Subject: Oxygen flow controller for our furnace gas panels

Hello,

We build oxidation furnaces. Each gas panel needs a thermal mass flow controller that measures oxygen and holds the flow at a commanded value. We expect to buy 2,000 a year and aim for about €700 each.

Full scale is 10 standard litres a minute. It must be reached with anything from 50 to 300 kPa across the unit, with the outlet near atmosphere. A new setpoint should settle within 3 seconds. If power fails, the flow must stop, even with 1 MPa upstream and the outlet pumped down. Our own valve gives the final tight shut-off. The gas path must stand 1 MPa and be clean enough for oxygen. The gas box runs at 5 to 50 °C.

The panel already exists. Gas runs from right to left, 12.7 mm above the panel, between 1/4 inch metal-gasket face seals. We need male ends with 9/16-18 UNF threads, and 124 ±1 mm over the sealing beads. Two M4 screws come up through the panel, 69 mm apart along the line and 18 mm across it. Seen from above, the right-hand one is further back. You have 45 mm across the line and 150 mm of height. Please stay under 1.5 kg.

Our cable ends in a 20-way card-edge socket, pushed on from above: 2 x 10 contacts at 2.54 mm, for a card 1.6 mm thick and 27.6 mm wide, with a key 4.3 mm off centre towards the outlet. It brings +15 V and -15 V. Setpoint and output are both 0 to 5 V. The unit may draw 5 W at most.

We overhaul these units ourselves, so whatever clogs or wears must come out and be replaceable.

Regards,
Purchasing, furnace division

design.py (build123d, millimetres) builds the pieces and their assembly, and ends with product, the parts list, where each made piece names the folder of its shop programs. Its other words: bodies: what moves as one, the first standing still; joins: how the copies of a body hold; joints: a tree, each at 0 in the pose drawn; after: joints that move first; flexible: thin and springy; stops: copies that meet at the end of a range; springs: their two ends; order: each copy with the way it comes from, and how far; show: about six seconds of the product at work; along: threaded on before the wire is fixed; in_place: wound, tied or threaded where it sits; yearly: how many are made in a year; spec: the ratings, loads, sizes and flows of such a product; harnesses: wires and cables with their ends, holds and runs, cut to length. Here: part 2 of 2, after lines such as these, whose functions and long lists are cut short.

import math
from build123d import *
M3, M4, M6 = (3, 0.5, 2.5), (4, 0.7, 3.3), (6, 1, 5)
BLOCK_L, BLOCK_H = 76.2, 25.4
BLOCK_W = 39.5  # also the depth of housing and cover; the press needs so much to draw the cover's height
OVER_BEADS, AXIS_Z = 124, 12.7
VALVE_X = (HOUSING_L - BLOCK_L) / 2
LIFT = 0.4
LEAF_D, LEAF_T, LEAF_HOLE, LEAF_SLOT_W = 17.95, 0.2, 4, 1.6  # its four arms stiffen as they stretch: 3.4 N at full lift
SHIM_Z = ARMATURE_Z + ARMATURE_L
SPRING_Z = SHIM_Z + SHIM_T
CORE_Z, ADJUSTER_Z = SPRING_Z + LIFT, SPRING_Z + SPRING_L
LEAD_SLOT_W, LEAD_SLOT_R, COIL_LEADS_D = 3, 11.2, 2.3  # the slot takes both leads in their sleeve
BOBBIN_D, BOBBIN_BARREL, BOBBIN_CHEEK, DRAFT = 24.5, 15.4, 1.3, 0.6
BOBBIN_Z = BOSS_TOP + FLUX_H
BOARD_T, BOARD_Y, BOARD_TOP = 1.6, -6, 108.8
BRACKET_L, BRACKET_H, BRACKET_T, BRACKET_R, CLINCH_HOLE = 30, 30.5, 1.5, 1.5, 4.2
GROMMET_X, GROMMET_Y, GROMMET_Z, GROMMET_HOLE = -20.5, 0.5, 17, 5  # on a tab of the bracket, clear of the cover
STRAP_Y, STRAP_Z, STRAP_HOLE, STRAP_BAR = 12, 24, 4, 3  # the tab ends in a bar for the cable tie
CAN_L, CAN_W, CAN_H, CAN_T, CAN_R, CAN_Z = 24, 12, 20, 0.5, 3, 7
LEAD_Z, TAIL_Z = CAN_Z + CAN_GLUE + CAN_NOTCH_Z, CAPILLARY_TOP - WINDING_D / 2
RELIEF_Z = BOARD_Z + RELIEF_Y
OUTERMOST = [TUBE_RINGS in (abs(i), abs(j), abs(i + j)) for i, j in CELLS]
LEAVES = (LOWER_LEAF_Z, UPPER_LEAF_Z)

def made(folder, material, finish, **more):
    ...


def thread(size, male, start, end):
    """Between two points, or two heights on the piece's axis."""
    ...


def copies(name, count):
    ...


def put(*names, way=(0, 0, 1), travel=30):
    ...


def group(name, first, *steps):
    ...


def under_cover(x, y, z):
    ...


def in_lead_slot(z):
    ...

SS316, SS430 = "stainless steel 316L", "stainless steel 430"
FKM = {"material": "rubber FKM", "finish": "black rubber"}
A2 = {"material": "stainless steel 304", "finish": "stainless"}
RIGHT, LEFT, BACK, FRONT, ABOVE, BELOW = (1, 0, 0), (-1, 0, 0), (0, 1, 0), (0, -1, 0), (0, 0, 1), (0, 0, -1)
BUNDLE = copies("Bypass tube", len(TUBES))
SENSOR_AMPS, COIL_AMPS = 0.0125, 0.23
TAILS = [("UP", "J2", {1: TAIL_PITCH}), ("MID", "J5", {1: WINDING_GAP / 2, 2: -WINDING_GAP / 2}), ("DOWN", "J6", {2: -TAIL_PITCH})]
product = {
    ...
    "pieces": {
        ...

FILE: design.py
        "End sleeve": made("end_sleeve", SS316, "stainless"),
        "Capillary": made("capillary", SS316, "stainless"),
        "Support board": made("support_board", "FR4", "green plastic"),
        "Batting": made("batting", "felt", "white felt"),
        "Sensor can": made("sensor_can", "aluminium 3003-H14", "aluminium"),
        "Bracket": made("bracket", "aluminium 5052-H32", "aluminium"),
        "Main board": made("main_board", "FR4", "#b4b6a4 plastic"),
        "Cover": made("cover", "aluminium 3003-H14", "black paint"),
        "Bezel": made("bezel", "PA6", "black plastic", flexible=True),
        "Inlet screen": {"bought": "sintered mesh screen disc 10.4 x 0.3, 316L, 100 micron", "material": SS316, "finish": "stainless", "grams": 0.1},
        "Gap shim": {"bought": "shim ring 4 x 8 x 0.3, 316L, DIN 988", "material": SS316, "finish": "stainless", "grams": 0.09},
        "Fitting O-ring": {"bought": "ORING 14x1.5", **FKM},
        "Bypass O-ring": {"bought": "ORING 9.5x1.5", **FKM},
        "Seat O-ring": {"bought": "ORING 6x1", **FKM},
        "Flange O-ring": {"bought": "ORING 20x1.5", **FKM},
        "Adjuster O-ring": {"bought": "ORING 3.5x1", **FKM},
        "Sensor O-ring": {"bought": "ORING 3x1", **FKM},
        "Flange screw": {"bought": "ISO4762 M3x16", **A2},
        "Sensor screw": {"bought": "ISO4762 M3x16", **A2},
        "Board screw": {"bought": "ISO7045 M3x6", **A2},
        "Cover screw": {"bought": "countersunk cross-recess screw ISO 7046 M3x8", "material": "steel", "finish": "blackened steel",
                        "grams": 0.5, "threads": [thread(M3, True, -1.4, -8)]},
        "Clinch nut": {"bought": "CLINCH M3"},
        "Wave washer": {"bought": "wave spring washer 15 x 22 x 0.25, for 15 mm shaft, 1.6 high free, 35 N", "material": "spring steel",
                        "finish": "bright steel", "grams": 0.4, "flexible": True},
        "Grommet": {"bought": "rubber grommet for a 5 mm hole, 5 x 3, 1.5 mm panel", "material": "rubber", "finish": "black rubber",
                    "grams": 0.2, "flexible": True},
        "Sensor winding": {"bought": "enamelled nickel-iron heater wire 0.025, 200 turns, 180 ohm, 2.2 V 0.03 W",
                           "material": "nickel-iron wire", "finish": "copper", "flexible": True},
        "Tie wire": {"bought": "tinned copper wire 0.2", "material": "copper", "finish": "tin", "flexible": True},
    },
    "bodies": {"frame": ["Base block-1"],
               "plunger": ["Armature-1", "Poppet-1", "Valve pad-1", "Hub spacer-1", "Gap shim-1", "Stop shim-1"]},  # the spring holds the stop shim
    "joins": [
        *[[name, "Bypass holder-1" if OUTERMOST[n] else BUNDLE[n - 1], "braze"] for n, name in enumerate(BUNDLE)],  # nickel filler, in vacuum
        ["Outlet fitting-1", "Base block-1", "weld"],  # laser welds, without filler
        ["Valve sleeve-1", "Valve flange-1", "weld"],  # at the lip, from the gas side
        ["Core-1", "Valve sleeve-1", "weld"],
        ["Inlet screen-1", "Inlet fitting-1", "weld"],
        *[["Capillary-1", name, "weld"] for name in copies("End sleeve", 2)],  # argon inside and out keeps the seam bright
        *[[name, "Sensor base-1", "glue"] for name in copies("End sleeve", 2)],  # resin, run in after welding; the collars carry the load
        *[[name, "Bracket-1", "press"] for name in copies("Clinch nut", 2)],
        ["Valve pad-1", "Poppet-1", "overmould"],
        ["Valve coil-1", "Bobbin-1", "glue"],  # varnish
        ["Flux ring-1", "Bobbin-1", "glue"],  # epoxy at the rim, slot over slot, so that they can't turn and shear the leads
        *[[name, "Capillary-1", "glue"] for name in copies("Sensor winding", 2)],
        *[[name, "Capillary-1", "tie"] for name in copies("Tie wire", 4)],
        *[[name, "Support board-1", "solder"] for name in copies("Tie wire", 4)],
        ["Support board-1", "Sensor base-1", "glue"],
        ["Batting-2", "Support board-1", "glue"],
        ["Batting-1", "Batting-2", "glue"],  # along their edges, clear of the windings; the can passes over them freely
        ["Sensor can-1", "Sensor base-1", "glue"],  # the resin also seals the notch round the leads
        ["Bezel-1", "Cover-1", "snap"],
        ["Grommet-1", "Bracket-1", "snap"],
    ],
    "joints": [{"name": "valve", "type": "slide", "on": "frame", "moves": "plunger", "at": [VALVE_X, 0, BLOCK_H + SHIM_Z],
                "axis": ABOVE, "range": [0, LIFT]}],
    "stops": [{"joint": "valve", "at": 0, "between": ["Valve pad-1", "Valve seat-1"]},
              {"joint": "valve", "at": LIFT, "between": ["Stop shim-1", "Core-1"]}],
    "springs": [{"copy": "Return spring-1", "from": ["plunger", [VALVE_X, 0, BLOCK_H + SPRING_Z]],
                 "to": ["frame", [VALVE_X, 0, BLOCK_H + ADJUSTER_Z]]},
                # Flat while the valve is shut: they guide the plunger without friction and make lift follow current
                *[{"copy": name, "from": ["frame", [VALVE_X + LEAF_D / 2, 0, BLOCK_H + z]],
                   "to": ["plunger", [VALVE_X + LEAF_HOLE / 2, 0, BLOCK_H + z]]} for name, z in zip(copies("Flat spring", 2), LEAVES)]],
    # Supply, signals and case ground come in on the card edge
    "harnesses": [
        # The windings' own ends, 0.025 thick, hang slack between the pads of batting and are lap-soldered to the support board
        *[{"name": f"Winding tail {net}", "after": "Tie wire-4",
           "ends": {"pad": {"board": "Support board-1", "ref": pad, "out": ABOVE},
                    **{f"winding{n}": {"on": f"Sensor winding-{n}", "by": "lead", "at": under_cover(x, 0, TAIL_Z), "out": BELOW}
                       for n, x in tails.items()}},
           "runs": [[f"winding{n}", 6, "pad"] for n in tails],
           "wires": [[net, f"winding{n}.1", "pad.1", "0.0005 mm2 enamelled brown", SENSOR_AMPS] for n in tails]}
          for net, pad, tails in TAILS],
        # Soldered at both ends: a plug's contact resistance would shift the bridge's zero. The PTFE is etched, so that resin holds it
        {"name": "Sensor leads", "after": "Support board-1",
         "ends": {"sensor": {"board": "Support board-1", "ref": "J1"},
                  "bridge": {"board": "Main board-1", "ref": "J2", "out": FRONT, "after": "Board screw-2"}},
         "holds": {"notch": {"by": "glue", "on": "Sensor base-1", "at": under_cover(0, CAN_W / 2 + 1, LEAD_Z), "along": BACK},  # epoxy
                   "relief": {"by": "glue", "on": "Main board-1", "at": under_cover(0, BOARD_Y, RELIEF_Z), "along": FRONT,
                              "after": "Board screw-2"}},  # neutral-cure silicone, which peels off for service
         "runs": [["sensor", 4.8, "notch"],
                  {"via": ["notch", 44, under_cover(0, CAN_W, CAN_Z + CAN_H), "relief"], "cover": "twisted"},
                  ["relief", 14, "bridge"]],
         "wires": [["UP", "sensor.1", "bridge.1", "AWG28 PTFE red", SENSOR_AMPS],
                   ["MID", "sensor.2", "bridge.2", "AWG28 PTFE yellow", SENSOR_AMPS],
                   ["DOWN", "sensor.3", "bridge.3", "AWG28 PTFE black", SENSOR_AMPS]]},
        # The coil comes with its leads, sleeve, grommet and plug, and lifts off with them when the valve is serviced
        {"name": "Coil leads", "after": "Grommet-1",
         "ends": {"coil": {"on": "Valve coil-1", "by": "lead", "at": in_lead_slot(BOBBIN_Z + BOBBIN_CHEEK), "out": BELOW, "row": BACK, "pitch": 1},
                  "driver": {"board": "Main board-1", "ref": "J3"}},
         "holds": {"slot": {"by": "glue", "on": "Flux ring-1", "at": in_lead_slot(BOBBIN_Z - 1.5), "along": BELOW},  # epoxy, flush with the ring
                   "bar": {"tie": "Bracket-1", "at": under_cover(GROMMET_X + BRACKET_T + COIL_LEADS_D / 2, STRAP_Y, STRAP_Z), "along": ABOVE}},
         "runs": [["coil", 2.8, "slot"],
                  {"via": ["slot", 31, *[under_cover(GROMMET_X + x, GROMMET_Y, GROMMET_Z) for x in (-1, 4)], "bar", 26, "driver"],
                   "cover": "sleeve"}],
         "wires": [["VALVE", "coil.1", "driver.1", "AWG26 PTFE blue", COIL_AMPS],
                   ["SENSE", "coil.2", "driver.2", "AWG26 PTFE white", COIL_AMPS]]},
    ],
    "order": [
        {"put": ["Base block-1"]},
        put("Outlet fitting-1", way=LEFT),
        group("bypass", "Bypass holder-1", *[put(name, way=LEFT) for name in BUNDLE], put("Bypass O-ring-1", way=LEFT, travel=40)),
        put("@bypass", way=RIGHT, travel=60),
        put("Fitting O-ring-1", way=RIGHT),
        group("inlet", "Inlet fitting-1", put("Inlet screen-1", way=LEFT)),
        put("@inlet", way=RIGHT),
        put("Seat O-ring-1"),
        put("Valve seat-1"),
        put("Flange O-ring-1"),
        group("plunger", "Poppet-1", put("Valve pad-1", way=BELOW), put("Flat spring-1"), put("Hub spacer-1"), put("Spacer ring-1"),
              put("Flat spring-2"), put("Gap shim-1"), put("Armature-1"), put("Stop shim-1")),
        # A mandrel through the core centres the armature's pin while the clamp ring is tightened
        group("stem", "Valve flange-1", put("Valve sleeve-1", way=BELOW, travel=40), put("Core-1"),
              put("@plunger", way=BELOW, travel=40), put("Clamp ring-1", way=BELOW)),
        put("@stem"),
        put(*copies("Flange screw", 4), travel=95),
        put("Return spring-1", travel=45),
        group("adjuster", "Adjuster-1", put("Adjuster O-ring-1", way=BELOW)),
        put("@adjuster", travel=40),
        # The tube is spun and wound while it is straight, and bent afterwards
        group("element", "Capillary-1", {"put": copies("Sensor winding", 2), "in_place": "wound"}),
        group("sensor", "Sensor base-1", put(*copies("End sleeve", 2), way=BELOW), put("@element"), put("Support board-1"),
              {"put": copies("Tie wire", 4), "in_place": "tied"}, put("Batting-2", way=BACK), put("Batting-1", way=FRONT),
              put("Sensor can-1")),
        put(*copies("Sensor O-ring", 2), travel=90),
        put("@sensor", travel=90),
        group("bracket", "Bracket-1", put(*copies("Clinch nut", 2), way=FRONT)),
        put("@bracket", travel=90),
        put(*copies("Sensor screw", 4), travel=95),
        put("Main board-1", travel=60),
        put(*copies("Board screw", 2), way=BACK),
        put("Flux ring-1", travel=80),
        group("coil", "Bobbin-1", {"put": ["Valve coil-1"], "in_place": "wound"}),
        put("@coil", travel=100),
        put("Grommet-1", way=BACK),  # it comes on the coil's leads
        put("Wave washer-1", travel=50),
        group("cover", "Cover-1", put("Bezel-1")),
        put("@cover", travel=115),
        put("Cover screw-1", way=FRONT),
        put("Cover screw-2", way=BACK),
        put("Valve housing-1", travel=115),
        put("Slotted nut-1", travel=40),  # 0.6 Nm, with the adjuster held by its flats: 470 N, 24 MPa in the sleeve
    ],
    "show": [{"move": {"valve": LIFT / 2}, "seconds": 2}, {"move": {"valve": LIFT}, "seconds": 2}, {"move": {"valve": 0}, "seconds": 2}],
    "spec": {
        "size": [OVER_BEADS, BLOCK_W, BLOCK_H + BOARD_TOP],
        "mates": [["Inlet fitting-1", "face seal 1/4 male", [OVER_BEADS / 2, 0, AXIS_Z], RIGHT],
                  ["Outlet fitting-1", "face seal 1/4 male", [-OVER_BEADS / 2, 0, AXIS_Z], LEFT],
                  ["Base block-1", "MFC foot", [0, 0, 0], BELOW]],
        "wetted": ["Base block-1", "Inlet fitting-1", "Outlet fitting-1", "Inlet screen-1", "Bypass holder-1", *BUNDLE, "Capillary-1",
                   *copies("End sleeve", 2), "Valve seat-1", "Valve pad-1", "Poppet-1", "Clamp ring-1", "Spacer ring-1", "Hub spacer-1",
                   *copies("Flat spring", 2), "Gap shim-1", "Armature-1", "Stop shim-1", "Return spring-1", "Valve flange-1", "Valve sleeve-1",
                   "Core-1", "Adjuster-1", "Fitting O-ring-1", "Bypass O-ring-1", "Seat O-ring-1", "Flange O-ring-1", "Adjuster O-ring-1",
                   *copies("Sensor O-ring", 2)],
        "meets": ["O2"], "bar": 10, "range_c": [5, 50], "watts": 4.3,
        "volts": 30,  # +15 V and -15 V about a common
        "flows": [{"of": "oxygen", "bar": 3, "in": [OVER_BEADS / 2 - 2, 0, AXIS_Z], "out": [2 - OVER_BEADS / 2, 0, AXIS_Z],
                   "open": {"valve": LIFT}, "shut": {"valve": 0}, "bore": 1.1}],
        "loads": [{"in": "Base block-1", "bar": 10}, {"in": "Valve sleeve-1", "bar": 10}],
    },
}
